**Kick-off: 0.5 kW AC servo motor with absolute encoder**

We sell drives to builders of packaging machines, XY tables and small machining centres, and single motors from our web shop to people who retrofit them. Both groups want a 0.5 kW motor that bolts into existing 130 mm mounts. We plan 20,000 a year.

**Ratings**
- 0.5 kW at 2000 rpm, top speed 3000 rpm; 2.39 N m continuous, 7.16 N m peak, at 40 °C ambient.
- Our 200 V amplifier gives 2.9 A continuous and 9 A peak. It stays stable up to a load of 15 times the rotor's inertia; customers' loads reach 90 kg cm².
- Shaft load: 980 N radial at the tip, 490 N thrust. Bearings last 20,000 h at 2000 rpm with 700 N at the tip.
- Position: absolute, 22 bits a turn, turns counted on the amplifier's battery. Shaft load may shift the reading by 1 arcmin at most.

**Fit**
- Flange 130 mm square, pilot 110 h7 x 3 mm, four M8 screws on a 145 mm circle. Plain shaft 24 h6, 50 mm usable, tip 55 mm from the flange.
- At most 170 mm behind the flange and 125 mm above the axis; elsewhere inside the flange's square. At most 5.5 kg.
- Existing cables: a size 18 threaded four-pin power connector and a ten-pin round encoder connector, both pointing up.
- IP67 except at the shaft passage, which must accept an optional 30 x 45 x 5 oil seal.

**Service and cost**
- A failed encoder is the usual return. It must be replaceable without drawing the rotor.
- Works cost below 130 euro, with tooling paid back in two years.

We have turning, milling, grinding, winding and a test floor. Suppliers forge, spin, laser-cut, stamp, extrude, sinter, mould rubber and plastics, cast by every common method and assemble boards.

---

**Enough inertia in a short motor**

1. *A wide, short rotor.* A 90 kg cm² load at a ratio of 15 needs at least 6 kg cm² in the rotor. I choose an 80 mm rotor and a 24 mm stack. The cores give about 4.0 kg cm², the magnets 1.8, and the shaft and bearing rings 1.2: 7.0 in all. A 60 mm rotor of equal torque needs a 43 mm stack. Its cores and magnets fall to 3.3 kg cm², so the total misses 6, and the motor grows by 19 mm.

2. *Twelve teeth, eight poles.* Each tooth carries one coil of 66 turns, with four coils in series to a phase. At an estimated 0.45 mWb a pole, torque per ampere is 1.5 x 4 x √2 x 264 x 0.00045 x 0.866 x 0.966 = 0.84 N m. The last two factors are for the winding and for the offset between the magnet rows. At 3000 rpm the motor induces 0.84 x 314 / √3 = 152 V, below the 200 V supply.
   - Cogging repeats every 15°, so two magnet rows offset by 7.5° oppose each other's main ripple.
   - The core is pressed and sintered with ribs that place the magnets 3.75° off the keyway. Turned over, the same core makes the second row, so one tool serves both. This helps the cost aim.
   - Magnets are glued and banded with aramid. The running gap is 0.5 mm.

3. *Twenty-four wire ends without hand joints.* Twisting and sleeving them by hand means 480,000 ends a year. Instead, the winder wraps each end round a pin in the rear moulded ring, and a ring-shaped four-layer board joins the coils. This costs a board but removes most of the manual wiring.

**A sealed housing that stays round and light**

4. *Frame between two brackets.* Clamping the bare stack between brackets saves the frame but leaves 47 sheet joints to seal for IP67. A deep one-piece casting needs draft: 68 mm at 1° is 1.2 mm a side to bore away. An extruded 6063 frame, sawn to 68 mm and bored in one chucking, avoids both.
   - Iron would break the mass limit. The aluminium brackets, frame and cover weigh an estimated 1.65 kg; in iron they would add about 2.7 kg to a 4.8 kg motor.
   - The frame's length is filled by the front spigot, 5.5 mm; a gap, 3.5; the front ring, 9.5; the stack, 24; the rear ring, 13.5; the board, 1.6; lead room, 4.9; and the rear spigot, 5.5.
   - Both brackets are gravity-cast A356. The front one has a 12 mm flange, too thick for sound pressure casting. The smaller, thinner castings are A380.

5. *A stack that stays put when hot.* The stack is 0.1 mm larger than its bore. Aluminium outgrows it by about 12 ppm/K, so a shrink fit alone lets go after 0.1 / (120 x 0.000012) = 69 K, near 90 °C. I keep two shrink lands for centring and put a 12 mm band of epoxy between them. It cures at 150 °C, with the frame expanded, so the frame bears on it at lower temperatures.

**980 N at the end of the shaft**

6. *Bearings.* Their centres are 82.5 mm apart, with the tip 71 mm ahead of the front one. At 980 N the front bearing carries 980 x 153.5 / 82.5 = 1,823 N and the rear 843 N. At 700 N the front carries 1,302 N. A 6205 (14 kN) would last about 10,000 h there. A 6206 (19.5 kN) lasts (19,500 / 1,302)³ million turns, or 28,000 h.
   - The 6206 locates the shaft. A 6204 floats behind it against a 140 N wave washer, since housing and shaft grow differently. An O-ring in its seat resists creep.
   - The C45 shaft sees 980 x 51.5 = 50.5 N m where its 24 mm end meets the journal, or 37 MPa. The circlip groove sees 27 MPa nominal; even a notch factor of 4 makes that 108 MPa, against about 250 MPa for C45 in rotating bending.

7. *Clamping the front bearing.* The cover's spigot is long enough to press on the outer ring while its rim stands 0.25 mm clear. Its four M4 screws, at 1.5 N m, give roughly 1.9 kN each, against 490 N of thrust plus 140 N of preload. The cover also holds the optional seal's seat.

**An encoder that ignores the shaft's movement**

8. *Its own bearings.* A code disc on the motor's shaft is cheaper and shorter. With tracks at 21 mm radius, however, every 0.01 mm of sideways movement reads as 98 arcsec, more than the brief allows. So the disc sits on a hub in two preloaded 6800 bearings, driven by an Oldham disc that is tight on two ground tenons.
   - The encoder is a complete, calibrated unit held by three M4 screws, which are reached past the cut-away edges of its board. This serves field replacement.
   - It seats only on the ring-shaped face that takes those screws. Its rim stands 0.2 mm clear, so tightening does not bend it.

**Getting power and signals out**

9. *Up through the rear bracket.* A low terminal box carries the power receptacle, whose top is 112.5 mm above the axis. Three leads run to a keyed plug on the connection board and the earth lead to its own M4 screw. Six encoder cores plug into the encoder board. Leads have loops, so plugs can be mated before the covers close. O-rings seal the round joints and gaskets the flat ones.

**Making**
- Frame: extruded, sawn, bored, tapped, painted.
- Brackets: gravity-cast, turned, drilled; the rear one is painted, the front one stays bare.
- Bearing cover, terminal box, encoder base and cover: die-cast, then machined where they fit or fasten.
- Laminations: progressive die. Slot liners and box gasket: steel-rule dies.
- End rings: moulded PBT-GF30.
- Shaft and encoder hub: turned, milled, ground.
- Bought: bearings, magnets, coupling disc, seals, receptacles, plugs, code disc, lamp and photo array.

**Assembly**
1. Bond the laminations, add liners and end rings, wind, fit and solder the board, varnish and bake.
2. Warm the frame to 150 °C, apply epoxy and set in the stator.
3. Build the rotor, balance and magnetise it. Fit the rear bearing, coupling disc, front bracket with its bearing, circlip and cover.
4. Wire the rear bracket, plug in the phases and screw it to the frame.
5. Guide the rotor in on a fixture, because the magnets pull sideways. Screw down the front bracket.
6. Fit the calibrated encoder, its plug and its cover.
7. Lock the rotor with direct current, store the commutation zero and test.

For service, remove the encoder cover, unplug the lead, undo three screws and change the unit. Repeat step 7.

**Check against the brief**

| Target | Verdict |
|---|---|
| 2.39 N m at 2.9 A | To be tested; 2.44 N m calculated |
| 7.16 N m at 9 A | To be tested; about 7.2 N m estimated with saturation, almost no margin. A field calculation must confirm it before tooling, or the 24 mm stack must grow |
| 0.5 kW at 2000 rpm, 3000 rpm top | To be tested |
| Continuous duty at 40 °C | To be tested; copper loss is about 40 W |
| 980 N radial, 490 N thrust | Met by calculation |
| 20,000 h at 700 N | Met for rolling fatigue, 28,000 h calculated; about 10,000 h at 980 N, and 7,000 h with full thrust as well. Grease life at running temperature is still to be worked out |
| Load of 90 kg cm² | Met, ratio 13 |
| Flange, pilot, shaft and connectors | Met: 130 mm with four holes on 145 mm; 110 h7 x 3 mm; 24 h6 x 50 mm, tip at 55 mm; four and ten pins, both upward |
| Length, height, flange's square | Met: 150.5 of 170 mm, 112.5 of 125 mm, body within 130 mm |
| 5.5 kg | Met, 4.8 kg estimated |
| 22 bits, battery turn count, 1 arcmin | To be tested |
| IP67 | To be tested |
| Optional oil seal | Met: 45 mm seat, 5 mm deep, round the 30 mm journal |
| Encoder replacement | Met, but the zero must be stored again |
| 130 euro and tooling payback | Not costed; the extrusion, shared rotor core and connection board serve it, but parts, labour and tools must be priced before release |

Weak spots still open: there is no winding temperature sensor, and the PET liners limit winding temperature. Unless the amplifier's overload cut-off is shown to protect them, a thermistor must be added. The end rings have sharp inside corners, which need radii. The terminal pins use nearly all their clearance in the board at worst tolerance, so its 1.9 mm holes should be widened or the pins placed more accurately. The photo array sends 5 V signals, so the processor's input must tolerate them.

design.py (build123d, millimetres) builds the pieces and their assembly, and ends with product, the parts list, where each made piece names the folder of its shop programs. Its other words: bodies: what moves as one, the first standing still; joins: how the copies of a body hold; joints: a tree, each at 0 in the pose drawn; cables: drawn only; order: each copy with the way it comes from, and how far; show: about six seconds of the product at work; stands: false if it is held, hung or bolted down; mounted: what a wall, door or bench holds; part_of: the larger machine; carries: the load of its use; yearly: how many are made in a year; spec: the ratings, loads, sizes and flows of such a product; drives: what moves each axis; tools: tool points with their payload. Part 1 of 3:

FILE: design.py
"""AC servo motor, 0.5 kW at 2000 rpm, 130 mm flange, with absolute encoder.

Pieces on the shaft's axis are built along z, the output end toward +z and the connectors toward +y.
"""
import functools
import math

from build123d import *


# ---- Mounting face: 130 mm servo flange, pilot 110 h7, four M8 on PCD 145
FLANGE, FLANGE_T, FLANGE_CORNER_D, FLANGE_CORNER_R, FLANGE_BLEND = 130, 12, 165, 5, 1.5
PILOT_D, PILOT_H = 110, 3
MOUNT_PCD, MOUNT_D = 145, 9
AXIS_H = FLANGE / 2

# ---- Body, and the stations along it from the flange face
BODY, ARM_W, RELIEF_R, ARM_R = 129.5, 83, 12, 1.2
FRONT_L, FRAME_L, REAR_L, BASE_L, CUP_L = 17.5, 68, 27, 7.5, 30.5
FRAME_Z = -FRONT_L
REAR_Z = FRAME_Z - FRAME_L
BASE_Z = REAR_Z - REAR_L
CUP_Z = BASE_Z - BASE_L
FIN_GROOVE_W, FIN_PITCH, FIN_FIRST = 4, 6, 9.2
FIN_DEPTHS = (2, 3, 4.5, 6)  # deeper where the bore falls away
SIDE_GROOVE_W, SIDE_GROOVE_AT, SIDE_GROOVE_DEPTH, SIDE_GROOVE_R = 8, 25.5, 5, 2
GROOVE_R = 0.6
TIE_PCD, TIE_ANGLE = 137, 30
NOTCH_W, NOTCH_DEPTH = 13.4, 8
FRONT_BORE, STATOR_D, REAR_BORE = 119, 120, 121  # the frame's stepped bore
BOND_L, BOND_T = 12, 0.1  # a band for epoxy in the middle of the stator's seat
SPIGOT_L, SPIGOT_WALL = 5.5, 3.5
DOWEL_D, DOWEL_L, DOWEL_DEPTH, DOWEL_AT = 3, 8, 5, (54, 37.8)  # clocks each bracket
DOWEL_PRESS, DOWEL_SLIP_D = 0.01, 3.1  # each pin is tight in one piece and free in the other
CORNER_CORE_D, CORNER_CORE_AT = 7.5, (57, -34.5)  # lightens the brackets' corners

# ---- Casting, fits and seals
STOCK, GRAVITY_STOCK = 0.6, 1  # left for machining on pressure and on gravity die castings
DRAFT, CORE_DRAFT, CAST_R, RIB_W = 1, 3, 1, 3
LEAD_IN, SLIP = 0.5, 0.04
CORD, GLAND_DEPTH, GLAND_W, GLAND_AT = 1.5, 1.2, 2, 1.5  # O-rings, squeezed 20 % and fitted with silicone grease
GASKET_T, GASKET_GAP = 1, 0.8  # the receptacles' gaskets, free and as their screws squeeze them
PITCH = {2.5: 0.45, 3: 0.5, 4: 0.7, 5: 0.8}
CLEAR = {2.5: 2.9, 3: 3.4, 4: 4.5, 5: 5.5}
DRILL_POINT, MOUTH = 140, 0.3
SPRING_WASHER_T, EARTH_WASHER_T, POWER_WASHER_T, WASHER_T = 1.6, 1.2, 1, 0.5
# tapped holes: thread, its depth, the drill's depth
TIE_TAP, COVER_TAP, BASE_TAP, EARTH_TAP = (5, 13, 16), (4, 8.5, 11), (4, 9, 11.5), (4, 8.5, 11)
BOX_TAP, POWER_TAP, SIGNAL_TAP, POST_TAP = (3, 5.3, 6.2), (3, 7, 8.5), (2.5, 4.5, 5.4), (3, 7.5, 9)

# ---- Bearings: 6206 locates in front, 6204 floats behind; bore, outside, width, inner ring's outside
FRONT_BEARING, REAR_BEARING = (30, 62, 16, 40.3), (20, 47, 14, 28.6)
FRONT_BEARING_Z, REAR_BEARING_Z = -8, -91.5
FRONT_BOSS_D, FRONT_LIP_D, FRONT_LIP_T, FRONT_WEB_Z, FRONT_RIB_Z = 71, 56, 3, -10.5, -20
REAR_BOSS_D, REAR_BOSS_Z, REAR_HOLE_D, REAR_WALL, REAR_RIB_Z = 55, -6, 26, 3.5, -14
GUARD_Z, GUARD_D, GUARD_BORE = 8.5, 52, 48  # the rear boss runs on to the connection board: it leads the bearing in and keeps the leads off the shaft
SCREW_BOSS_D, SPOT_FACE_D = 9, 10
# wave washers: outside, inside, strip, waves, fitted height, free height, newtons as fitted
REAR_WAVE, SPINDLE_WAVE = (46.2, 38.6, 0.46, 4, 2, 3.8, 140), (18.6, 15.4, 0.2, 3, 1.5, 2.4, 12)
WAVE_DRAWN = 0.3  # of a wave washer's travel, only this much is drawn into its seats
# DIN 471 circlips for 30 and 10 mm: the groove's diameter and width, thickness, the ring's width, the lugs' height, their holes
FRONT_CIRCLIP, SPINDLE_CIRCLIP = (28.6, 1.6, 1.5, 3.5, 5, 2), (9.6, 1.1, 1, 1.8, 3, 1.2)

# ---- Bearing cover
COVER_D, COVER_T, COVER_SEAT_Z, COVER_RECESS_D = 89, 7.5, -5, 90
COVER_NIP = 0.25  # the spigot clamps the outer ring, and the rim stands off by this; by 0.07 to 0.31 over the ring's and the seats' tolerances
COVER_CORD, COVER_GLAND_DEPTH, COVER_GLAND_W = 2, 1.35, 2.7  # its O-ring is then squeezed 29 to 17 %
COVER_Z = COVER_SEAT_Z + COVER_NIP
COVER_PCD, COVER_NOTCH_W, COVER_NOTCH_Z = 76.5, 10.5, 3
POCKET_R, POCKET_RIB, POCKET_ANGLE, POCKET_DEPTH, POCKET_DRAFT = (25.5, 41), 3.5, 30, 4.5, 12
SEAL_SEAT_D, SEAL_SEAT_Z, COVER_HOLE_D = 45, 2.5, 31  # takes an optional 30 x 45 x 5 oil seal
COVER_BACK_D, COVER_BACK_Z = 55, 0.5  # room for the circlip

# ---- Shaft: end 24 h6 x 50
SHAFT_D, SHAFT_TIP_Z, SHAFT_ROOT_Z, SHAFT_ROOT_R, SHAFT_CHAMFER = 24, 55, 3.5, 1.5, 1
TIP_CENTRE, TAIL_CENTRE = (5, 2.5, 5), (3.2, 1.6, 3)  # centre holes: mouth, pilot, depth
COLLAR_D, CORE_SEAT_D, NECK_D = 38, 32, 25
BEARING_PRESS, CORE_PRESS, KEY_PRESS = 0.007, 0.035, 0.02  # the journals are k5, for bearings with C3 clearance
CORE_LEAD_D, CORE_LEAD_L = 31.9, 12  # a core slides on here and finds the key before its press fit begins
RELIEF_W, RELIEF_DEPTH = 1.6, 0.25  # the grinding wheel's run-out at each shoulder
KEY_W, KEY_L, KEY_SUNK, KEY_ROOM, KEY_END = 6, 32, 3.5, 2.8, 2  # DIN 6885 A
# Oldham coupling to the encoder: its disc is tight on two crossed tenons, ground to js6, so it has no backlash, and it lets the shaft shift and grow
COUPLING_D, COUPLING_L, COUPLING_FLOAT, TENON_W, TENON_L, TENON_PRESS, TENON_Z = 16, 8, 0.5, 5, 3, 0.02, -106.5

# ---- Rotor: eight poles in two rows, offset against cogging
POLES, ROW_OFFSET = 8, 7.5
CORE_D, CORE_RIB_W, CORE_RIB_H, KEYWAY_R = 71, 1.6, 0.8, 0.5
CORE_PIN_D, CORE_PIN_R, CORE_PIN_ANGLE = 4, 26, 30  # two holes, askew to the keyway: the press's pins take a core only with the right face up
MAGNET_T, MAGNET_EDGE, MAGNET_ANGLE, GLUE = 4.25, 1.6, 42, 0.05
ROTOR_D = 80

TEETH, SHEETS, SHEET_T, STACK_Z, SHRINK_FIT = 12, 48, 0.5, -36, 0.1
STACK_L = SHEETS * SHEET_T
STACK_MID = STACK_Z - STACK_L / 2
STATOR_BORE, TOOTH_W, TIP_BACK, SLOT_BACK, SLOT_MOUTH, SLOT_R = 81, 10, 42.5, 52.2, 2.8, 0.3
STACK_HOLE_D, STACK_HOLE_R, PEG_L = 2.5, 56.3, 3  # for the stacking fixture's pins, and then the insulators' pegs
STACK_HOLE_L = 3.1  # the holes are radial slots: their flanks centre and clock a moulded ring, however it has shrunk
# The liners stand 3 out of the stack and their flaps close over the coils: 3 mm of creepage to the iron, and two films between phases.
LINER_T, LINER_R, LINER_OUT, LINER_FLAP = 0.25, 0.3, 3, 6
MOULD_DRAFT, SNUG = 0.5, 0.05
INSULATOR_D, INSULATOR_T, CHEEK_H, SADDLE_H, SADDLE_R = 118.4, 1.5, 9.5, 4.5, 1.2
INSULATOR_FLATS = 117.2  # the gate lies on one of four flats, so that its stub stays inside the rim's circle
# 66 turns of round enamelled wire, 0.75 over its enamel; the winder's needle is 2 wide, the mouth 2.8 and the way between two full coils 3.2
WIRE_D, LAYER_PITCH, TURN_PITCH, LAYERS, TURNS, LEAD_BEND = 0.7, 0.75, 0.8, 6, 11, 1
COIL_W, COIL_L, COIL_R = TOOTH_W + 2 * (LINER_T + SNUG), STACK_L + 2 * SADDLE_H, SADDLE_H - LINER_OUT
COIL_BUILD, COIL_AT = LAYERS * LAYER_PITCH, (TIP_BACK + SLOT_BACK + (TURNS - 1) * TURN_PITCH) / 2
TERMINAL_D, TERMINAL_L, TERMINAL_SUNK, TERMINAL_Y, TERMINAL_BOSS_D, TERMINAL_HOLE_D = 1.5, 15, 3.3, 55.5, 4.2, 1.9
WRAPS, WRAP_PLAY, WIRE_SLOT_W = 2, 0.15, 1.2  # a wrap springs back from its pin, and solder fills the play
BOARD_T, RING_OD, RING_ID, RING_H = 1.6, 119, 54, 13.5
RING_Z = STACK_Z - STACK_L - RING_H
RING_POST_R, RING_POST_D, RING_REST_W = 56.7, 4.4, 6
RING_SCREW_ANGLES, RING_SCREW_D, RING_SCREW_PILOT, RING_SCREW_DEPTH = (75, 105, 225, 315), 2.4, 1.85, 6
RING_PEG_ANGLES, RING_PEG_D, RING_PEG_L = (15, 165), 2, 4.5  # the pegs take the board before the terminal pins do, and only one way round
# keyed plug pairs: pins, pitch, pin, hole, width, depth, header's floor, mated height
PHASE_PLUG, SIGNAL_PLUG, LAMP_PLUG = (3, 7.92, 1.2, 1.7, 21, 8.5, 3.2, 16), (6, 1.5, 0.5, 0.75, 10.5, 3.5, 1.2, 6), (2, 1.5, 0.5, 0.75, 4.5, 3.5, 1.2, 6)
PHASE_PLUG_Y, PIN_SHARE = 44.5, 0.6  # a header's pins reach this share of the mated height
EARTH_R, EARTH_ANGLE, LUG_T, LUG_L = 34, 120, 0.8, 14

# ---- Terminal box and power receptacle (MS3102A18-10P: thread 1 1/8-18, base 35 square, holes on 27)
PAD_Y, PAD_W = 69.5, 56
WINDOW, WINDOW_R = (30, 17), 4  # the leads' way through the pad
POWER_X, POWER_Z, POWER_TOP = -13.5, -90, 112.5
FOOT_T, FOOT_NOTCH, FOOT_NOTCH_Z, FOOT_EDGE, BOX_WALL = 6.5, 8.5, 3, 4.3, 2.5
TOWER, TOWER_H, TOWER_DRAFT, TOWER_SKIRT, TOWER_HOLE_D, TOWER_ROOM_H, TOWER_FLOOR = 36, 21, 2, 4, 30, 10, 3.6
TOWER_BOW, TOWER_BLEND, STEP_H, STEP_W = 1.5, 1, 9.5, 33
BOX_GASKET, BOX_GASKET_OPENING, BOX_GASKET_R = (37, 23.5), (28, 15), 4
BOX_GASKET_T, BOX_GASKET_GAP = 2, 1.5  # squeezed 0.5; 0.2 at the least, with the thinnest sheet in the deepest recess
BOX_PIN_D, BOX_PIN_L = 2.8, 2.5  # two cast pins place the box on its pad
POWER_LEAD_D, WINDOW_SHIFT = 2.2, 1
POWER_BASE, POWER_BASE_T, POWER_HOLES, POWER_THREAD_D, POWER_PITCH = 35, 3.2, 27, 28.6, 25.4 / 18
POWER_PINS, POWER_BACK_L, POWER_BLEND = 8, 6.5, 1.2

# ---- Encoder: foot and cup
FOOT = 82
FOOT_CORNER = ((41, 25), (36, 36), (31, 41))
CUP_SCREW_AT = (29, 36)
PRY_AT, PRY_D, PRY_DEPTH = (40, 29), 8, 1.5  # two notches for a blade, to lift the cover off its O-ring
CUP_D, CUP_FOOT_T, CUP_R, CUP_WALL, CUP_DRAFT = 80, 7, 6, 2.4, 1.5
REGISTER_D, REGISTER_H, CUP_BORE, CUP_SPIGOT_L, CUP_SPIGOT_ID, BASE_HOLE_D = 72, 3, 75, 5, 69, 17
BASE_PCD, BASE_DOWEL_ANGLE = 60, 240
BASE_RELIEF = 0.2  # the base seats only on the register's face, under its screws, and its rim stands off by this
# signal receptacle (CM10-R10P: base 21 square, holes on 15)
SIGNAL_X, SIGNAL_Z, SIGNAL_Y, SIGNAL_PAD, SIGNAL_HOLE_D = -9, -131, 44.5, 22, 13
SIGNAL_BASE, SIGNAL_BASE_T, SIGNAL_HOLES, SIGNAL_D, SIGNAL_H, SIGNAL_BACK_L = 21, 1.5, 15, 14, 11, 7
# ---- Encoder: inside. Its hub runs in two preloaded 6800 of its own, so that load on the motor's shaft doesn't move the disc
SPINDLE_BEARING, SPINDLE_Z, SPINDLE_PRESS, SPINDLE_GLUE, SPINDLE_BOSS_D = (10, 19, 5, 12.9), -117.5, 0.004, 0.02, 25  # the journal is k5
SPINDLE_L = 2 * SPINDLE_BEARING[2] + SPINDLE_WAVE[4]
HUB_NOSE_D, HUB_COLLAR_D, HUB_COLLAR_L, HUB_FLANGE_D, HUB_FLANGE_T = 9.8, 12.5, 0.5, 26, 2
DISC_D, DISC_BORE, DISC_T, TRACK_R = 50, 18, 1, 21
DISC_PLAY = 0.2  # room to centre the disc by its tracks, and for elastic glue under the ring magnet
COUNT_MAGNET_D, COUNT_MAGNET_T = 24, 2
DISC_Z = SPINDLE_Z - SPINDLE_L - HUB_COLLAR_L - HUB_FLANGE_T
ARRAY, ARRAY_H, ARRAY_GAP = 8, 2.2, 0.8
BOARD_Z = DISC_Z - DISC_T - ARRAY_GAP - ARRAY_H
POST_PCD, POST_D, BOARD_DOWEL_ANGLES = 59, 6.5, (180, 300)
BOARD_D, BOARD_FLAT_Y, BOARD_SCREW_D, BOARD_DOWEL_D, BOARD_NOTCH_D = 67, 26, 3.2, 3.05, 10
LAMP_D, LAMP_H, LAMP_SEAT, LAMP_GAP, LAMP_BOSS_D = 6, 6.5, 1.5, 1, 9
LAMP_Z = DISC_Z + LAMP_GAP + LAMP_H
SIGNAL_PLUG_AT, LAMP_PLUG_AT = (0, 20), (-19, -11)  # on the board, seen from its parts' side


# ---------------------------------------------------------------- patterns and tools
def spun(point, angle):
    return tuple(Vector(*point).rotate(Axis.Z, angle))[:2]


def ring_of(point, count, start=0):
    return [spun(point, start + 360 * k / count) for k in range(count)]


def square_of(side):
    return ring_of((side / 2, side / 2), 4)


def slope(angle):
    return math.tan(math.radians(angle))


MOUNTS = ring_of((MOUNT_PCD / 2, 0), 4, 45)
TIES = ring_of((TIE_PCD / 2, 0), 4, TIE_ANGLE)
CORNER_CORES = ring_of(CORNER_CORE_AT, 4)
COVER_SCREWS = ring_of((COVER_PCD / 2, 0), 4, 45)
BASE_SCREWS = ring_of((BASE_PCD / 2, 0), 3, 90)
BASE_DOWEL_AT = spun((BASE_PCD / 2, 0), BASE_DOWEL_ANGLE)
POSTS = ring_of((POST_PCD / 2, 0), 3, 30)
DOWEL_POSTS = [spun((POST_PCD / 2, 0), angle) for angle in BOARD_DOWEL_ANGLES]
BOARD_DOWELS = [(-x, y) for x, y in DOWEL_POSTS]
CUP_SCREWS = ring_of(CUP_SCREW_AT, 4)
EARTH_AT = spun((EARTH_R, 0), EARTH_ANGLE)
PAD_SCREWS = [(POWER_X + side * (PAD_W / 2 - FOOT_EDGE), z) for side in (1, -1) for z in (-FOOT_EDGE, FOOT_EDGE - REAR_L)]
PAD_PINS = [(POWER_X + side * (PAD_W / 2 - FOOT_EDGE), -REAR_L / 2) for side in (1, -1)]
SIGNAL_SCREWS = [(SIGNAL_X + x, SIGNAL_Z - CUP_Z + z) for x, z in square_of(SIGNAL_HOLES)]
STACK_HOLES = ring_of((STACK_HOLE_R, 0), 4)
TOOTH_ANGLES = [360 * k / TEETH for k in range(TEETH)]
RING_SCREWS, RING_PEGS = ([spun((RING_POST_R, 0), angle) for angle in angles] for angles in (RING_SCREW_ANGLES, RING_PEG_ANGLES))
# where a coil's start and end go out through the insulator's wall, and the pins that they are wrapped round
WRAP_R = (TERMINAL_D + WRAP_PLAY + LAYER_PITCH) / 2
LEAD_X = (COIL_W / 2 - COIL_R - LEAD_BEND, COIL_W / 2 + COIL_BUILD - LAYER_PITCH / 2)
TERMINALS = [(x - WRAP_R, TERMINAL_Y) for x in LEAD_X]
COIL_ENDS = [[spun(pin, angle) for pin in TERMINALS] for angle in TOOTH_ANGLES]


def facing_back(z):
    return Plane((0, 0, z), x_dir=(1, 0, 0), z_dir=(0, 0, -1))


def facing_up(y):
    """A plane on top of a housing piece; its second coordinate runs toward -z."""
    return Plane((0, y, 0), x_dir=(1, 0, 0), z_dir=(0, 1, 0))


def section(points):
    """A closed outline of (radius, z) or (radius, z, corner radius), to revolve."""
    with BuildSketch(Plane.XZ) as sketch:
        with BuildLine():
            Polyline([p[:2] for p in points], close=True)
        make_face()
        for r, z, radius in (p for p in points if len(p) > 2):
            fillet(sketch.vertices().sort_by_distance((r, z, 0))[0], radius)
    return sketch.sketch


def outside_of(contour, clear):
    """What the lathe takes off round a contour that starts on the end face and runs back and outward."""
    (r0, z0), (_, z1) = contour[0][:2], contour[-1][:2]
    past = z0 + math.copysign(clear, z0 - z1)
    return section([(r0, past), *contour, (FLANGE, z1), (FLANGE, past)])


def inside_of(contour, clear=0):
    """What the lathe takes out of a bore whose contour starts at the mouth."""
    (r0, z0), (_, z1) = contour[0][:2], contour[-1][:2]
    past = z0 + math.copysign(clear, z0 - z1)
    return section([(0, past), *([(r0, past)] if clear else []), *contour, (0, z1)])


def gland(d, z0, z1, way=-1):
    """An O-ring's groove in a spigot of diameter d, or with way = 1 in a bore."""
    floor, mouth = d / 2 + way * GLAND_DEPTH, d / 2 - way * LEAD_IN
    return section([(floor, z0), (mouth, z0), (mouth, z1), (floor, z1)])


def drafted(d, tip, root, draft=CORE_DRAFT, radius=0, blend=0):
    """A cast boss or core pin: diameter d at z = tip, growing toward z = root, with a radius at the tip and a blend into the face at its root."""
    wide, sunk = d / 2 + abs(root - tip) * slope(draft), root + math.copysign(0.2, root - tip)
    foot = [(wide, root, blend), (wide + blend, root), (wide + blend, sunk), (0, sunk)] if blend else [(wide, root), (0, root)]
    with BuildPart() as pin:
        revolve(section([(0, tip), (d / 2, tip, radius) if radius else (d / 2, tip), *foot]), Axis.Z)
    return pin.part


def cored(outline, depth, draft=CORE_DRAFT, radius=CAST_R):
    """The die steel that forms a pocket: it narrows from its outline and has a rounded floor."""
    with BuildPart() as steel:
        for face in outline.faces():
            extrude(face, amount=depth, taper=draft)
        if radius:
            fillet(steel.edges().group_by(Axis(face.center(), face.normal_at()))[-1], radius)
    return steel.part


def hole(d, depth, thread=None, flat=False):
    """A drilled hole from z = 0 down, with a chamfered mouth; thread: (diameter, depth) at its top; flat: without the drill's point."""
    wide, deep = thread or (d, None)
    steps = [(wide / 2, -deep), (d / 2, -deep)] if thread and deep < depth else []
    bottom = d / 2 if steps else wide / 2
    point = 0 if flat else d / 2 / slope(DRILL_POINT / 2)
    with BuildPart() as tool:
        revolve(section([(0, 0), (wide / 2 + MOUTH, 0), (wide / 2, -MOUTH), *steps, (bottom, -depth), (0, -depth - point)]), Axis.Z)
    return tool.part


def tapped(size, deep, drilled):
    return hole(size - PITCH[size], drilled, (size, deep))


def dowel_hole(tight):
    return hole(DOWEL_D - DOWEL_PRESS if tight else DOWEL_SLIP_D, DOWEL_DEPTH)


def centre_hole(mouth, pilot, depth):
    with BuildPart() as tool:
        revolve(inside_of([(mouth / 2, 0), (pilot / 2, (pilot - mouth) / 2 / slope(30))]), Axis.Z)
        add(hole(pilot, depth))
    return tool.part


def tenon_sides(z, turn=0):
    """What is milled away beside a tenon whose middle lies at z."""
    with BuildPart() as sides:
        with Locations(Location((0, 0, z), (0, 0, turn))):
            with GridLocations(0, TENON_W + COUPLING_D, 1, 2):
                Box(2 * COUPLING_D, COUPLING_D, TENON_L)
    return sides.part


def cove(plane, radius):
    """The section of a blend in the corner between a plane's two axes; it reaches a little into both walls."""
    with BuildSketch(plane) as blend:
        with Locations((radius, radius)):
            Rectangle(radius + 0.2, radius + 0.2, align=(Align.MAX, Align.MAX))
            Circle(radius, mode=Mode.SUBTRACT)
    return blend.sketch


def corners_of(sketch):
    """The vertices at which a sketch's outline doesn't run on smoothly."""
    ends = [(e @ end, e % end) for e in sketch.edges() for end in (0, 1)]
    ways = [(v, [way for at, way in ends if (at - v.center()).length < 1e-5]) for v in sketch.vertices()]
    return [v for v, (a, b) in ways if abs(a.dot(b)) < 0.999]


def body_outline(plane, grow=0, pad=0):
    """The body's cross shape, relieved behind the four mounting screws; pad: the height of the terminal box's pad."""
    with BuildSketch(plane) as outline:
        Rectangle(BODY + 2 * grow, ARM_W + 2 * grow)
        Rectangle(ARM_W + 2 * grow, BODY + 2 * grow)
        fillet(outline.vertices().sort_by_distance((0, 0, 0))[:4], RELIEF_R - grow)
        if pad:
            with Locations((POWER_X, (pad + BODY / 2 - 1) / 2 * plane.y_dir.Y)):
                Rectangle(PAD_W, pad - BODY / 2 + 1)
        fillet(corners_of(outline), ARM_R + grow)
    return outline.sketch


def foot_outline(z):
    """The encoder's foot: a square whose corners are cut round the four screws."""
    with BuildSketch(facing_back(z)) as outline:
        corners = [spun(p, 90 * k) for k in range(4) for p in FOOT_CORNER]
        Polygon([(x, -y) for x, y in corners][::-1], align=None)
        fillet(outline.vertices(), 2)
    return outline.sketch


def sectors(plane, inner, outer, ribs, bosses=(), radius=2.5):
    """The fields between radial ribs and screw bosses."""
    with BuildSketch(plane) as fields:
        Circle(outer)
        Circle(inner, mode=Mode.SUBTRACT)
        for angle in ribs:
            Rectangle(outer + 1, RIB_W, rotation=angle, align=(Align.MIN, Align.CENTER), mode=Mode.SUBTRACT)
        for x, y in bosses:
            with Locations((x / 2, y / 2)):
                SlotCenterToCenter(math.hypot(x, y), SCREW_BOSS_D, rotation=math.degrees(math.atan2(y, x)), mode=Mode.SUBTRACT)
        fillet(corners_of(fields), radius)
    return fields.sketch


# ---------------------------------------------------------------- front bracket
FRONT_SPIGOT_D, REAR_SPIGOT_D = FRONT_BORE - SLIP, REAR_BORE - SLIP
FRONT_SEAT_Z, COVER_GLAND_Z = FRONT_BEARING_Z - FRONT_BEARING[2], COVER_SEAT_Z - COVER_GLAND_DEPTH
FRONT_PILOT = [(COVER_RECESS_D / 2 - 2, PILOT_H), (PILOT_D / 2 - LEAD_IN, PILOT_H), (PILOT_D / 2, PILOT_H - LEAD_IN), (PILOT_D / 2, 0, 0.4), (FLANGE_CORNER_D / 2 + 1, 0)]
FRONT_BORES = [(COVER_RECESS_D / 2 + MOUTH, PILOT_H), (COVER_RECESS_D / 2, PILOT_H - MOUTH), (COVER_RECESS_D / 2, COVER_SEAT_Z, 0.4),
               (FRONT_BEARING[1] / 2 + COVER_GLAND_W, COVER_SEAT_Z), (FRONT_BEARING[1] / 2 + COVER_GLAND_W, COVER_GLAND_Z),
               (FRONT_BEARING[1] / 2 + MOUTH, COVER_GLAND_Z), (FRONT_BEARING[1] / 2, COVER_GLAND_Z - MOUTH),
               (FRONT_BEARING[1] / 2, FRONT_SEAT_Z), (FRONT_LIP_D / 2 - 1, FRONT_SEAT_Z)]
FRONT_SPIGOT = [(FRONT_SPIGOT_D / 2 - LEAD_IN, FRAME_Z - SPIGOT_L), (FRONT_SPIGOT_D / 2, FRAME_Z - SPIGOT_L + 1), (FRONT_SPIGOT_D / 2, FRAME_Z), (FLANGE_CORNER_D / 2 - 4, FRAME_Z)]
FRONT_GLAND = (FRAME_Z - GLAND_AT, FRAME_Z - GLAND_AT - GLAND_W)


def flange_blend():
    """The blend from the flange's back into one of the body's four reliefs."""
    arm, end = ARM_W / 2, BODY / 2 - ARM_R
    with BuildPart() as blend:
        with BuildLine(Plane.XY.offset(-FLANGE_T)) as relief:
            FilletPolyline((end, arm), (arm, arm), (arm, end), radius=RELIEF_R)
        sweep(cove(Plane((end, arm, -FLANGE_T), x_dir=(0, 1, 0), z_dir=(-1, 0, 0)), FLANGE_BLEND), relief.line)
    return blend.part


@functools.cache
def cast_front_bracket():
    """As it leaves the die, which parts behind the flange."""
    room = FRONT_BORE / 2 - SPIGOT_WALL
    end = FRONT_SEAT_Z - FRONT_LIP_T
    with BuildPart() as casting:
        with BuildSketch(Plane.XY.offset(-FLANGE_T)) as flange:
            Rectangle(FLANGE, FLANGE)
            Circle(FLANGE_CORNER_D / 2, mode=Mode.INTERSECT)
            fillet(flange.vertices(), FLANGE_CORNER_R)
        extrude(amount=FLANGE_T + GRAVITY_STOCK, taper=DRAFT)
        extrude(body_outline(facing_back(-FLANGE_T), grow=0.1), amount=FRONT_L - FLANGE_T + GRAVITY_STOCK, taper=DRAFT)
        with PolarLocations(0, 4):
            add(flange_blend())
        add(drafted(PILOT_D + 2 * GRAVITY_STOCK, PILOT_H + GRAVITY_STOCK, GRAVITY_STOCK, blend=CAST_R))
        add(drafted(FRONT_BORE + 2 * GRAVITY_STOCK, FRAME_Z - SPIGOT_L, FRAME_Z - GRAVITY_STOCK, DRAFT, blend=CAST_R))
        # the inside: a bearing boss, tied to the rim by eight ribs
        add(drafted(2 * room, FRONT_RIB_Z, end, radius=0.5), mode=Mode.SUBTRACT)
        add(drafted(FRONT_BOSS_D - 2, end, FRONT_RIB_Z, radius=CAST_R))
        add(cored(sectors(Plane.XY.offset(FRONT_RIB_Z), FRONT_BOSS_D / 2, room - 0.7, range(0, 360, 45), COVER_SCREWS), FRONT_WEB_Z - FRONT_RIB_Z), mode=Mode.SUBTRACT)
        with Locations(CORNER_CORES):
            add(drafted(CORNER_CORE_D - 1.4, -4, FRAME_Z - 2, radius=CAST_R), mode=Mode.SUBTRACT)
        # cover recess and bearing seat, cored
        add(drafted(COVER_RECESS_D - 3 * GRAVITY_STOCK, COVER_SEAT_Z + GRAVITY_STOCK, PILOT_H + 2, 2, CAST_R), mode=Mode.SUBTRACT)
        add(drafted(FRONT_BEARING[1] - 3 * GRAVITY_STOCK, FRONT_SEAT_Z + GRAVITY_STOCK, 0, 1.5, CAST_R), mode=Mode.SUBTRACT)
        add(drafted(FRONT_LIP_D, end, FRONT_SEAT_Z + 2), mode=Mode.SUBTRACT)
        # notches for the body screws, open to the sides
        with BuildSketch(facing_back(GRAVITY_STOCK)) as notches:
            with PolarLocations(0, 4):
                with Locations((TIES[0][0] + NOTCH_W / 2, -TIES[0][1])):
                    SlotOverall(2 * NOTCH_W, NOTCH_W)
        extrude(amount=NOTCH_DEPTH + GRAVITY_STOCK, taper=CORE_DRAFT, mode=Mode.SUBTRACT)
        with Locations(MOUNTS):
            add(drafted(MOUNT_D - 3, -FLANGE_T, 2, 2), mode=Mode.SUBTRACT)
    return casting.part


def make_front_bracket():
    with BuildPart() as bracket:
        add(cast_front_bracket())
        revolve(outside_of(FRONT_PILOT, 2), Axis.Z, mode=Mode.SUBTRACT)
        revolve(inside_of(FRONT_BORES, 2), Axis.Z, mode=Mode.SUBTRACT)
        revolve(outside_of(FRONT_SPIGOT, 1), Axis.Z, mode=Mode.SUBTRACT)
        revolve(gland(FRONT_SPIGOT_D, *FRONT_GLAND), Axis.Z, mode=Mode.SUBTRACT)
        with Locations(MOUNTS):
            add(hole(MOUNT_D, FLANGE_T, flat=True), mode=Mode.SUBTRACT)
        with Locations([(*p, -NOTCH_DEPTH) for p in TIES]):
            Cylinder(CLEAR[5] / 2, 2 * FRONT_L, mode=Mode.SUBTRACT)
        with Locations([(*p, COVER_SEAT_Z) for p in COVER_SCREWS]):
            add(tapped(*COVER_TAP), mode=Mode.SUBTRACT)
        with Locations(Location((*DOWEL_AT, FRAME_Z), (180, 0, 0))):
            add(dowel_hole(tight=False), mode=Mode.SUBTRACT)
    return bracket.part


# ---------------------------------------------------------------- bearing cover
COVER_SPIGOT_Z = FRONT_BEARING_Z - COVER_Z
COVER_SPIGOT_D = FRONT_BEARING[1] - SLIP
COVER_BACK = [(COVER_BACK_D / 2 - 2, COVER_SPIGOT_Z), (COVER_SPIGOT_D / 2 - MOUTH, COVER_SPIGOT_Z), (COVER_SPIGOT_D / 2, COVER_SPIGOT_Z + LEAD_IN), (COVER_SPIGOT_D / 2, 0), (COVER_D / 2 + 2, 0)]
COVER_BORES = [(SEAL_SEAT_D / 2 + MOUTH, COVER_T), (SEAL_SEAT_D / 2, COVER_T - LEAD_IN), (SEAL_SEAT_D / 2, SEAL_SEAT_Z, 0.4), (COVER_HOLE_D / 2, SEAL_SEAT_Z), (COVER_HOLE_D / 2, COVER_BACK_Z - 1)]


def pocket_outline():
    """Eight pockets, in pairs between the screws."""
    with BuildSketch(facing_back(COVER_T)) as pockets:
        with BuildSketch(mode=Mode.PRIVATE) as one:
            Circle(POCKET_R[1])
            Circle(POCKET_R[0], mode=Mode.SUBTRACT)
            Polygon((0, 0), (COVER_D, 0), spun((COVER_D, 0), POCKET_ANGLE), align=None, mode=Mode.INTERSECT)
            Rectangle(2 * COVER_D, POCKET_RIB, mode=Mode.SUBTRACT)
            fillet(one.vertices(), 2.5)
            mirror(about=Plane.XZ)
        with PolarLocations(0, 4):
            add(one.sketch)
    return pockets.sketch


@functools.cache
def cast_bearing_cover():
    """As it leaves the die, which parts at the back of the rim."""
    with BuildPart() as casting:
        add(drafted(COVER_D - 2 * COVER_T * slope(2), COVER_T, -STOCK, 2, radius=0.6))
        add(drafted(FRONT_BEARING[1] + 2 * STOCK, COVER_SPIGOT_Z - STOCK, -STOCK, blend=CAST_R))
        add(drafted(COVER_BACK_D - 0.4, COVER_BACK_Z, COVER_SPIGOT_Z - 1, 5, radius=CAST_R), mode=Mode.SUBTRACT)
        add(drafted(SEAL_SEAT_D - 3 * STOCK, SEAL_SEAT_Z + STOCK, COVER_T + 1, radius=CAST_R), mode=Mode.SUBTRACT)
        add(drafted(COVER_HOLE_D - 2 * STOCK, COVER_BACK_Z, COVER_T, 5), mode=Mode.SUBTRACT)
        add(cored(pocket_outline(), POCKET_DEPTH, POCKET_DRAFT), mode=Mode.SUBTRACT)
        with BuildSketch(facing_back(COVER_T), mode=Mode.PRIVATE) as notches:
            with PolarLocations(COVER_PCD / 2 + COVER_NOTCH_W / 2, 4, start_angle=45):
                SlotOverall(2 * COVER_NOTCH_W, COVER_NOTCH_W)
        add(cored(notches.sketch, COVER_T - COVER_NOTCH_Z, 6, radius=0.8), mode=Mode.SUBTRACT)
    return casting.part


def make_bearing_cover():
    with BuildPart() as cover:
        add(cast_bearing_cover())
        revolve(outside_of(COVER_BACK, 2), Axis.Z, mode=Mode.SUBTRACT)
        revolve(inside_of(COVER_BORES, 1), Axis.Z, mode=Mode.SUBTRACT)
        with Locations(COVER_SCREWS):
            Cylinder(CLEAR[4] / 2, 2 * COVER_T, mode=Mode.SUBTRACT)
    return cover.part


# ---------------------------------------------------------------- frame
STATOR_SEAT_Z = STACK_Z - FRAME_Z
FRAME_BORES = [(REAR_BORE / 2 + LEAD_IN, -FRAME_L), (REAR_BORE / 2, -FRAME_L + 1), (REAR_BORE / 2, STATOR_SEAT_Z - STACK_L - 3), (STATOR_D / 2, STATOR_SEAT_Z - STACK_L - 1),
               (STATOR_D / 2, STATOR_SEAT_Z), (FRONT_BORE / 2, STATOR_SEAT_Z), (FRONT_BORE / 2, -1), (FRONT_BORE / 2 + LEAD_IN, 0)]
# The shrink fit centres the stack on two lands, but alone it would let go at 67 to 93 C. The epoxy between them is cured at 150 C,
# where the frame has outgrown the stack by 0.18 since it was cold, so the frame bears on it at every working temperature
BOND_D, BOND_Z = STATOR_D + SHRINK_FIT + 2 * BOND_T, STACK_MID - FRAME_Z
BOND_BAND = [(STATOR_D / 2, BOND_Z - BOND_L / 2), (BOND_D / 2, BOND_Z - BOND_L / 2 + SHEET_T), (BOND_D / 2, BOND_Z + BOND_L / 2 - SHEET_T), (STATOR_D / 2, BOND_Z + BOND_L / 2)]


@functools.cache
def frame_profile():
    """The extruded section's outside: eight grooves above and below, two in each side."""
    with BuildSketch() as profile:
        add(body_outline(Plane.XY))
        for k, depth in enumerate(FIN_DEPTHS):
            with GridLocations(2 * (FIN_FIRST + k * FIN_PITCH), BODY, 2, 2):
                RectangleRounded(FIN_GROOVE_W, 2 * depth, GROOVE_R, mode=Mode.SUBTRACT)
        fillet(corners_of(profile), GROOVE_R)
        with GridLocations(BODY, 2 * SIDE_GROOVE_AT, 2, 2):
            RectangleRounded(2 * SIDE_GROOVE_DEPTH, SIDE_GROOVE_W, SIDE_GROOVE_R, mode=Mode.SUBTRACT)
        fillet(corners_of(profile), ARM_R)
    return profile.sketch


def make_frame():
    with BuildPart() as frame:
        extrude(frame_profile(), amount=FRAME_L, dir=(0, 0, -1))
        revolve(inside_of(FRAME_BORES), Axis.Z, mode=Mode.SUBTRACT)
        revolve(inside_of(BOND_BAND), Axis.Z, mode=Mode.SUBTRACT)
        for z, turn in ((0, 0), (-FRAME_L, 180)):
            with Locations([Location((*p, z), (turn, 0, 0)) for p in TIES]):
                add(tapped(*TIE_TAP), mode=Mode.SUBTRACT)
            with Locations(Location((*DOWEL_AT, z), (turn, 0, 0))):
                add(dowel_hole(tight=True), mode=Mode.SUBTRACT)
    return frame.part


# ---------------------------------------------------------------- rear bracket
REAR_SEAT_D = REAR_BEARING[1] + 0.02
REAR_SEAT_Z = REAR_BEARING_Z - REAR_BEARING[2] - REAR_WAVE[4] - REAR_Z
# an O-ring in the seat keeps the floating ring from creeping, and lets it slide
CREEP_GLAND = tuple(REAR_BEARING_Z - REAR_Z - (REAR_BEARING[2] + side * GLAND_W) / 2 for side in (1, -1))
REGISTER_Z = -REAR_L - REGISTER_H
REAR_SPIGOT = [(REAR_SPIGOT_D / 2 - LEAD_IN, SPIGOT_L), (REAR_SPIGOT_D / 2, SPIGOT_L - 1), (REAR_SPIGOT_D / 2, 0), (FLANGE_CORNER_D / 2 + 1, 0)]
REAR_GLAND = (GLAND_AT, GLAND_AT + GLAND_W)
REAR_BORES = [(GUARD_D / 2 + 1, GUARD_Z), (GUARD_BORE / 2 + LEAD_IN, GUARD_Z), (GUARD_BORE / 2, GUARD_Z - 1), (GUARD_BORE / 2, REAR_BOSS_Z), (REAR_SEAT_D / 2, REAR_BOSS_Z - 1),
              (REAR_SEAT_D / 2, REAR_SEAT_Z), (REAR_HOLE_D / 2 - 1, REAR_SEAT_Z)]
REAR_REGISTER = [(REAR_HOLE_D / 2 - 1, REGISTER_Z), ((REGISTER_D - SLIP) / 2 - LEAD_IN, REGISTER_Z), ((REGISTER_D - SLIP) / 2, REGISTER_Z + LEAD_IN), ((REGISTER_D - SLIP) / 2, -REAR_L), (FLANGE_CORNER_D / 2 + 1, -REAR_L)]


def lead_window():
    """The slide that opens the way from the winding to the terminal box."""
    with BuildSketch(Plane((POWER_X, PAD_Y + GRAVITY_STOCK + 1, -REAR_L / 2), x_dir=(1, 0, 0), z_dir=(0, -1, 0))) as mouth:
        RectangleRounded(*WINDOW, WINDOW_R)
    return cored(mouth.sketch, 27, 2, radius=0)


@functools.cache
def cast_rear_bracket(window=True):
    """As it leaves the die, which parts at the face toward the frame."""
    room = REAR_BORE / 2 - SPIGOT_WALL - 1
    with BuildPart() as casting:
        extrude(body_outline(facing_back(GRAVITY_STOCK), pad=PAD_Y + GRAVITY_STOCK + 0.5), amount=REAR_L + 2 * GRAVITY_STOCK, taper=DRAFT)
        add(drafted(REAR_BORE + 2 * GRAVITY_STOCK, SPIGOT_L, GRAVITY_STOCK, DRAFT, blend=CAST_R))
        add(drafted(REGISTER_D + 2 * GRAVITY_STOCK, REGISTER_Z - GRAVITY_STOCK, -REAR_L - GRAVITY_STOCK, blend=CAST_R))
        # the inside: a bearing boss with five ribs and an earth boss
        add(drafted(2 * room, REAR_RIB_Z, SPIGOT_L + 1), mode=Mode.SUBTRACT)
        add(drafted(GUARD_D, GUARD_Z + GRAVITY_STOCK, REAR_RIB_Z))
        with BuildSketch(Plane.XY.offset(REAR_RIB_Z)):
            with PolarLocations(EARTH_R / 2, 1, EARTH_ANGLE):
                SlotCenterToCenter(EARTH_R, SCREW_BOSS_D - 0.4)
        extrude(amount=REAR_BOSS_Z + GRAVITY_STOCK - REAR_RIB_Z, taper=CORE_DRAFT)
        fields = sectors(facing_back(REAR_RIB_Z), REAR_BOSS_D / 2, room - 0.5, (-30, -150, -210, -270, -330), [(x, -y) for x, y in (*BASE_SCREWS, EARTH_AT)], 2)
        add(cored(fields, REAR_L - REAR_WALL + REAR_RIB_Z), mode=Mode.SUBTRACT)
        with Locations(CORNER_CORES):
            add(drafted(CORNER_CORE_D - 1.6, REAR_WALL - REAR_L, 2, 2, radius=CAST_R), mode=Mode.SUBTRACT)
        add(drafted(REAR_BEARING[1] - 3 * GRAVITY_STOCK, REAR_SEAT_Z + GRAVITY_STOCK, GUARD_Z + 2, 1.5, CAST_R), mode=Mode.SUBTRACT)
        add(drafted(REAR_HOLE_D, REGISTER_Z - GRAVITY_STOCK, REAR_SEAT_Z + 2), mode=Mode.SUBTRACT)
        if window:
            add(lead_window(), mode=Mode.SUBTRACT)
    return casting.part

def make_rear_bracket():
    with BuildPart() as bracket:
        add(cast_rear_bracket())
        revolve(outside_of(REAR_SPIGOT, 1), Axis.Z, mode=Mode.SUBTRACT)
        revolve(gland(REAR_SPIGOT_D, *REAR_GLAND), Axis.Z, mode=Mode.SUBTRACT)
        revolve(inside_of(REAR_BORES, 2), Axis.Z, mode=Mode.SUBTRACT)
        revolve(gland(REAR_SEAT_D, *CREEP_GLAND, way=1), Axis.Z, mode=Mode.SUBTRACT)
        revolve(outside_of(REAR_REGISTER, 2), Axis.Z, mode=Mode.SUBTRACT)
        split(bisect_by=facing_up(PAD_Y), keep=Keep.BOTTOM)
        with Locations(TIES):
            Cylinder(CLEAR[5] / 2, 3 * REAR_L, mode=Mode.SUBTRACT)
        with Locations(DOWEL_AT):
            add(dowel_hole(tight=False), mode=Mode.SUBTRACT)
        with Locations(Location((*BASE_DOWEL_AT, REGISTER_Z), (180, 0, 0))):
            add(dowel_hole(tight=True), mode=Mode.SUBTRACT)
        with Locations((*EARTH_AT, REAR_BOSS_Z)):
            Cylinder(SPOT_FACE_D / 2, 2 * GRAVITY_STOCK, align=(Align.CENTER, Align.CENTER, Align.MIN), mode=Mode.SUBTRACT)
            add(tapped(*EARTH_TAP), mode=Mode.SUBTRACT)
        with Locations([Location((*p, REGISTER_Z), (180, 0, 0)) for p in BASE_SCREWS]):
            add(tapped(*BASE_TAP), mode=Mode.SUBTRACT)
        with Locations([Location((x, PAD_Y, z), (-90, 0, 0)) for x, z in PAD_SCREWS]):
            add(tapped(*BOX_TAP), mode=Mode.SUBTRACT)
        with Locations([Location((x, PAD_Y, z), (-90, 0, 0)) for x, z in PAD_PINS]):
            add(hole(DOWEL_SLIP_D, BOX_PIN_L + LEAD_IN), mode=Mode.SUBTRACT)
    return bracket.part


# ---------------------------------------------------------------- terminal box: z up from the pad, about the receptacle's axis
FOOT_MID = (REAR_Z - REAR_L / 2 - POWER_Z, 0)
FOOT_FRONT = FOOT_MID[0] + REAR_L / 2
BOX_SCREWS = [(REAR_Z + z - POWER_Z, x - POWER_X) for x, z in PAD_SCREWS]


def box_hollows():
    """The steel that forms the gasket's recess and hollows foot, tower and skirt from below."""
    with BuildSketch() as recess:
        with Locations(FOOT_MID):
            RectangleRounded(BOX_GASKET[1] + 0.6, BOX_GASKET[0] + 0.6, BOX_GASKET_R + 0.3)
    with BuildSketch() as under_foot:
        with Locations(FOOT_MID):
            RectangleRounded(*WINDOW[::-1], WINDOW_R)
    with BuildSketch() as under_tower:
        with Locations((FOOT_MID[0] + 0.5, 0)):
            RectangleRounded(WINDOW[1] - 3, WINDOW[0] - 4, 3)
    with BuildSketch(Plane.XY.offset(-TOWER_SKIRT)) as under_skirt:
        with Locations(((FOOT_FRONT + TOWER / 2 + 1) / 2, 0)):
            RectangleRounded(TOWER / 2 + 1 - FOOT_FRONT - 2 * BOX_WALL, TOWER + 2 - 2 * BOX_WALL, 2)
    return [cored(recess.sketch, BOX_GASKET_GAP, 10, radius=0), cored(under_foot.sketch, FOOT_T - BOX_WALL), cored(under_tower.sketch, TOWER_ROOM_H),
            cored(under_skirt.sketch, TOWER_SKIRT + TOWER_FLOOR - BOX_WALL),
            *(Pos(x - 0.5, 0.96 * y) * drafted(3.4, TOWER_ROOM_H, -TOWER_SKIRT, 2, CAST_R) for x, y in square_of(POWER_HOLES) if x > 0)]


def box_pins():
    return [Pos(FOOT_MID[0], x - POWER_X) * drafted(BOX_PIN_D, -BOX_PIN_L, 0, 2, radius=0.8) for x, _ in PAD_PINS]


def box_step():
    """The die's lower half behind the skirt, which hangs down in front of the pad."""
    with BuildPart() as step:
        with BuildSketch(Plane.XZ):
            Polygon((-FLANGE, -FLANGE), (FOOT_FRONT + 0.2 + FLANGE * slope(CORE_DRAFT), -FLANGE), (FOOT_FRONT + 0.2, 0), (-FLANGE, 0), align=None)
        extrude(amount=FLANGE, both=True)
    return step.part


@functools.cache
def cast_terminal_box(hollow=True):
    with BuildPart() as casting:
        # the tower, its front bowed
        with BuildSketch(Plane.XY.offset(-TOWER_SKIRT)) as tower:
            half = TOWER / 2 + (TOWER_H + TOWER_SKIRT) * slope(TOWER_DRAFT)
            with BuildLine():
                Polyline((half, half), (-half, half), (-half, -half), (half, -half))
                ThreePointArc((half, -half), (half + TOWER_BOW, 0), (half, half))
            make_face()
            fillet(tower.vertices(), 2.2)
        extrude(amount=TOWER_H + TOWER_SKIRT, taper=TOWER_DRAFT)
        add(box_step(), mode=Mode.SUBTRACT)
        with BuildSketch(mode=Mode.PRIVATE) as foot:
            with Locations(FOOT_MID):
                RectangleRounded(REAR_L, PAD_W, 1.5)
        add(cored(foot.sketch, FOOT_T, 2, radius=1))
        with BuildSketch(mode=Mode.PRIVATE) as step:
            with Locations((-TOWER / 2, 0)):
                RectangleRounded(2 * (REAR_L / 2 - FOOT_MID[0] - TOWER / 2) - 0.6, STEP_W, 1.5)
        add(cored(step.sketch, STEP_H, 2, radius=1))
        # a blend from the foot into each side of the tower
        root, start, end = TOWER / 2 + (TOWER_H - FOOT_T) * slope(TOWER_DRAFT), 1.5 - TOWER / 2, FOOT_FRONT - 1.5
        for side, x in ((1, start), (-1, end)):
            extrude(cove(Plane((x, side * (root - 0.05), FOOT_T), x_dir=(0, side, 0), z_dir=(side, 0, 0)), TOWER_BLEND), amount=end - start)
        # the foot is lowered round its four screws
        with BuildSketch(facing_back(FOOT_T + 1), mode=Mode.PRIVATE) as notches:
            with Locations(FOOT_MID):
                with GridLocations(REAR_L, PAD_W, 2, 2):
                    RectangleRounded(2 * FOOT_NOTCH, 2 * FOOT_NOTCH, 4.2)
        add(cored(notches.sketch, FOOT_T + 1 - FOOT_NOTCH_Z, radius=0.5), mode=Mode.SUBTRACT)
        add(drafted(TOWER_HOLE_D - 1.3, TOWER_FLOOR, TOWER_H + 1, 2, radius=CAST_R), mode=Mode.SUBTRACT)
        if hollow:
            add(box_hollows(), mode=Mode.SUBTRACT)
            add(box_pins())
    return casting.part


def make_terminal_box():
    with BuildPart() as box:
        add(cast_terminal_box())
        with Locations(BOX_SCREWS):
            Cylinder(CLEAR[3] / 2, 2 * FOOT_T, mode=Mode.SUBTRACT)
        with Locations([(*p, TOWER_H) for p in square_of(POWER_HOLES)]):
            add(tapped(*POWER_TAP), mode=Mode.SUBTRACT)
    return box.part


def make_box_gasket():
    """Self-adhesive on its upper face. It stands a little into the window, and keeps the leads off the metal's edges."""
    with BuildPart() as gasket:
        with BuildSketch():
            RectangleRounded(*BOX_GASKET[::-1], BOX_GASKET_R)
            RectangleRounded(*BOX_GASKET_OPENING[::-1], BOX_GASKET_R, mode=Mode.SUBTRACT)
        extrude(amount=BOX_GASKET_T)
    return gasket.part


# ---------------------------------------------------------------- encoder base and cover
CUP_SPIGOT_D = CUP_BORE - SLIP
POST_Z, LAMP_SEAT_Z, SPINDLE_SEAT_Z = BOARD_Z - BASE_Z, LAMP_Z - BASE_Z, SPINDLE_Z - BASE_Z
SPINDLE_SEAT_D, SPINDLE_BOSS_Z = SPINDLE_BEARING[1] + SPINDLE_GLUE, SPINDLE_SEAT_Z - SPINDLE_L
SPINDLE_BORES = [(SPINDLE_SEAT_D / 2 + LEAD_IN, SPINDLE_BOSS_Z), (SPINDLE_SEAT_D / 2, SPINDLE_BOSS_Z + LEAD_IN), (SPINDLE_SEAT_D / 2, SPINDLE_SEAT_Z),
                 (BASE_HOLE_D / 2, SPINDLE_SEAT_Z), (BASE_HOLE_D / 2, LEAD_IN - REGISTER_H)]
BASE_RECESS = [(REGISTER_D / 2 + GLAND_W, -BASE_RELIEF), (REGISTER_D / 2 + GLAND_W, -GLAND_DEPTH), (REGISTER_D / 2 + MOUTH, -GLAND_DEPTH), (REGISTER_D / 2, -GLAND_DEPTH - MOUTH),
               (REGISTER_D / 2, -REGISTER_H), (BASE_HOLE_D / 2 - 1.5, -REGISTER_H)]
BASE_SPIGOT = [(CUP_SPIGOT_D / 2 - LEAD_IN, -BASE_L - CUP_SPIGOT_L), (CUP_SPIGOT_D / 2, -BASE_L - CUP_SPIGOT_L + 1), (CUP_SPIGOT_D / 2, -BASE_L), (FOOT / 2 + 12, -BASE_L)]
BASE_GLAND = (-BASE_L - 1, -BASE_L - 1 - GLAND_W)
CUP_MOUTH = [(CUP_BORE / 2 + MOUTH, 0), (CUP_BORE / 2, -0.8), (CUP_BORE / 2, -CUP_SPIGOT_L - 0.5), (CUP_BORE / 2 - 1, -CUP_SPIGOT_L - 1.5)]


def lamp_core():
    """The pin that hollows the lamp's pedestal from the front."""
    return Pos(TRACK_R, 0) * drafted(LAMP_D - 2, LAMP_SEAT_Z + 2, 0, radius=CAST_R)


@functools.cache
def cast_encoder_base():
    """As it leaves the die, which parts at the face toward the rear bracket."""
    with BuildPart() as casting:
        extrude(foot_outline(STOCK), amount=BASE_L + 2 * STOCK, taper=DRAFT)
        add(drafted(CUP_BORE + 2 * STOCK, -BASE_L - CUP_SPIGOT_L, -BASE_L - STOCK, 2, blend=CAST_R))
        # spigot, floor, the board's five posts, the lamp's pedestal and the bearings' boss
        add(drafted(CUP_SPIGOT_ID, -BASE_L, -BASE_L - CUP_SPIGOT_L - 1, 4, radius=0.8), mode=Mode.SUBTRACT)
        with Locations(POSTS + DOWEL_POSTS):
            add(drafted(POST_D - 0.6, POST_Z - STOCK, -BASE_L, 2))
        with Locations((TRACK_R, 0)):
            add(drafted(LAMP_BOSS_D, LAMP_SEAT_Z - LAMP_SEAT, -BASE_L, 2, blend=CAST_R))
        add(drafted(SPINDLE_BOSS_D, SPINDLE_BOSS_Z, -BASE_L, 2, radius=0.5, blend=CAST_R))
        add(drafted(REGISTER_D - 3 * STOCK, -REGISTER_H + STOCK, 1, 5, CAST_R), mode=Mode.SUBTRACT)
        add(drafted(SPINDLE_BEARING[1] - 2.7 * STOCK, SPINDLE_SEAT_Z - STOCK, SPINDLE_BOSS_Z - 1, 2.5, radius=0.5), mode=Mode.SUBTRACT)
        add(drafted(BASE_HOLE_D - 2.5 * STOCK, 0, SPINDLE_SEAT_Z - 1), mode=Mode.SUBTRACT)
        add(lamp_core(), mode=Mode.SUBTRACT)
    return casting.part


def make_encoder_base():
    with BuildPart() as base:
        add(cast_encoder_base())
        split(bisect_by=Plane.XY.offset(-BASE_RELIEF), keep=Keep.BOTTOM)
        split(bisect_by=Plane.XY.offset(POST_Z), keep=Keep.TOP)
        revolve(inside_of(BASE_RECESS), Axis.Z, mode=Mode.SUBTRACT)
        revolve(inside_of(SPINDLE_BORES), Axis.Z, mode=Mode.SUBTRACT)
        revolve(outside_of(BASE_SPIGOT, 1), Axis.Z, mode=Mode.SUBTRACT)
        revolve(gland(CUP_SPIGOT_D, *BASE_GLAND), Axis.Z, mode=Mode.SUBTRACT)
        with Locations(BASE_SCREWS):
            Cylinder(CLEAR[4] / 2, 2 * BASE_L, mode=Mode.SUBTRACT)
        with Locations(BASE_DOWEL_AT):
            Cylinder(DOWEL_SLIP_D / 2, 2 * BASE_L, mode=Mode.SUBTRACT)
        with Locations([Location((*p, -BASE_L), (180, 0, 0)) for p in CUP_SCREWS]):
            add(hole(3, BASE_L, flat=True), mode=Mode.SUBTRACT)
        with Locations([Location((*p, POST_Z), (180, 0, 0)) for p in POSTS]):
            add(tapped(*POST_TAP), mode=Mode.SUBTRACT)
        with Locations([Location((*p, POST_Z), (180, 0, 0)) for p in DOWEL_POSTS]):
            add(dowel_hole(tight=True), mode=Mode.SUBTRACT)
        with Locations((TRACK_R, 0, LAMP_SEAT_Z - LAMP_SEAT)):
            Cylinder(LAMP_D / 2, 2 * LAMP_SEAT, mode=Mode.SUBTRACT)
    return base.part


def signal_pin():
    """The slide that cores the signal receptacle's hole."""
    return drafted(SIGNAL_HOLE_D - 1, -16, 2, 2).moved(Location((SIGNAL_X, SIGNAL_Y, SIGNAL_Z - CUP_Z), (-90, 0, 0)))


@functools.cache
def cast_encoder_cover(opening=True):
    """As it leaves the die, which parts at the mouth."""
    end_d = CUP_D - 2 * (CUP_L - CUP_FOOT_T) * slope(CUP_DRAFT)
    with BuildPart() as casting:
        extrude(foot_outline(STOCK), amount=CUP_FOOT_T + STOCK, taper=DRAFT)
        add(drafted(end_d, -CUP_L, 0, CUP_DRAFT, radius=CUP_R))
        with BuildSketch(facing_back(STOCK)):
            with Locations((SIGNAL_X, -(SIGNAL_Y + STOCK + 0.3))):
                RectangleRounded(SIGNAL_PAD + 0.8, SIGNAL_PAD, 1, align=(Align.CENTER, Align.MIN))
        extrude(amount=SIGNAL_PAD + STOCK, taper=DRAFT)
        inside_d = CUP_BORE - STOCK - 2 * (CUP_L - CUP_WALL) * slope(CUP_DRAFT)
        add(drafted(inside_d, CUP_WALL - CUP_L, 1, CUP_DRAFT, radius=CUP_R - CUP_WALL), mode=Mode.SUBTRACT)
        if opening:
            add(signal_pin(), mode=Mode.SUBTRACT)
    return casting.part


def make_encoder_cover():
    with BuildPart() as cover:
        add(cast_encoder_cover())
        split(bisect_by=Plane.XY, keep=Keep.BOTTOM)
        split(bisect_by=facing_up(SIGNAL_Y), keep=Keep.BOTTOM)
        revolve(inside_of(CUP_MOUTH), Axis.Z, mode=Mode.SUBTRACT)
        with Locations(CUP_SCREWS):
            Cylinder(CLEAR[3] / 2, 3 * CUP_FOOT_T, mode=Mode.SUBTRACT)
        with Locations(ring_of(PRY_AT, 2)):
            Cylinder(PRY_D / 2, 2 * PRY_DEPTH, mode=Mode.SUBTRACT)
        with Locations([Location((x, SIGNAL_Y, z), (-90, 0, 0)) for x, z in SIGNAL_SCREWS]):
            add(tapped(*SIGNAL_TAP), mode=Mode.SUBTRACT)
    return cover.part


# ---------------------------------------------------------------- rotor
FRONT_JOURNAL_D, REAR_JOURNAL_D = FRONT_BEARING[0] + BEARING_PRESS, REAR_BEARING[0] + BEARING_PRESS
REAR_JOURNAL_END, SHAFT_END_Z = REAR_BEARING_Z - REAR_BEARING[2] - LEAD_IN, TENON_Z - TENON_L
CORE_L, CORE_SEAT_END, KEY_Z = STACK_L / 2, STACK_Z - STACK_L, STACK_Z - KEY_END - KEY_L / 2
# grooves: diameter at the bottom, and both ends
FRONT_GROOVES = [(FRONT_CIRCLIP[0], FRONT_BEARING_Z, FRONT_BEARING_Z + FRONT_CIRCLIP[1]), (FRONT_BEARING[0] - 2 * RELIEF_DEPTH, FRONT_SEAT_Z, FRONT_SEAT_Z + RELIEF_W)]
REAR_GROOVES = [(REAR_BEARING[0] - 2 * RELIEF_DEPTH, REAR_BEARING_Z - RELIEF_W, REAR_BEARING_Z), (CORE_SEAT_D - 2 * RELIEF_DEPTH, STACK_Z - RELIEF_W, STACK_Z)]


def shaft_front(stock=0):
    """From the tip to the collar; stock: what the lathe leaves a side for the grinder."""
    end, root = SHAFT_D / 2 + stock, FRONT_JOURNAL_D / 2 + stock
    return [(SHAFT_D / 2 - SHAFT_CHAMFER, SHAFT_TIP_Z), (end, SHAFT_TIP_Z - SHAFT_CHAMFER - stock), (end, SHAFT_ROOT_Z, SHAFT_ROOT_R),
            (FRONT_JOURNAL_D / 2 - 1, SHAFT_ROOT_Z), (root, SHAFT_ROOT_Z - 1 - stock), (root, FRONT_SEAT_Z, 0.4),
            (COLLAR_D / 2 - LEAD_IN, FRONT_SEAT_Z), (COLLAR_D / 2, FRONT_SEAT_Z - LEAD_IN), (COLLAR_D / 2, STACK_Z + LEAD_IN)]


def shaft_rear(stock=0):
    """From the encoder end to the collar."""
    points = []
    for d, start, end, extra in ((COUPLING_D, SHAFT_END_Z, REAR_JOURNAL_END, 0), (REAR_JOURNAL_D, REAR_JOURNAL_END, REAR_BEARING_Z, stock),
                                 (NECK_D, REAR_BEARING_Z, CORE_SEAT_END - CORE_LEAD_L, 0)):
        points += [(d / 2 - LEAD_IN, start), (d / 2 + extra, start + LEAD_IN + extra), (d / 2 + extra, end, 0.4)]
    lead, seat = CORE_LEAD_D / 2, (CORE_SEAT_D + CORE_PRESS) / 2 + stock
    return points + [(lead - LEAD_IN, CORE_SEAT_END - CORE_LEAD_L), (lead, CORE_SEAT_END - CORE_LEAD_L + LEAD_IN), (lead, CORE_SEAT_END - 1), (seat, CORE_SEAT_END),
                     (seat, STACK_Z, 0.4), (COLLAR_D / 2 - LEAD_IN, STACK_Z), (COLLAR_D / 2, STACK_Z + LEAD_IN)]
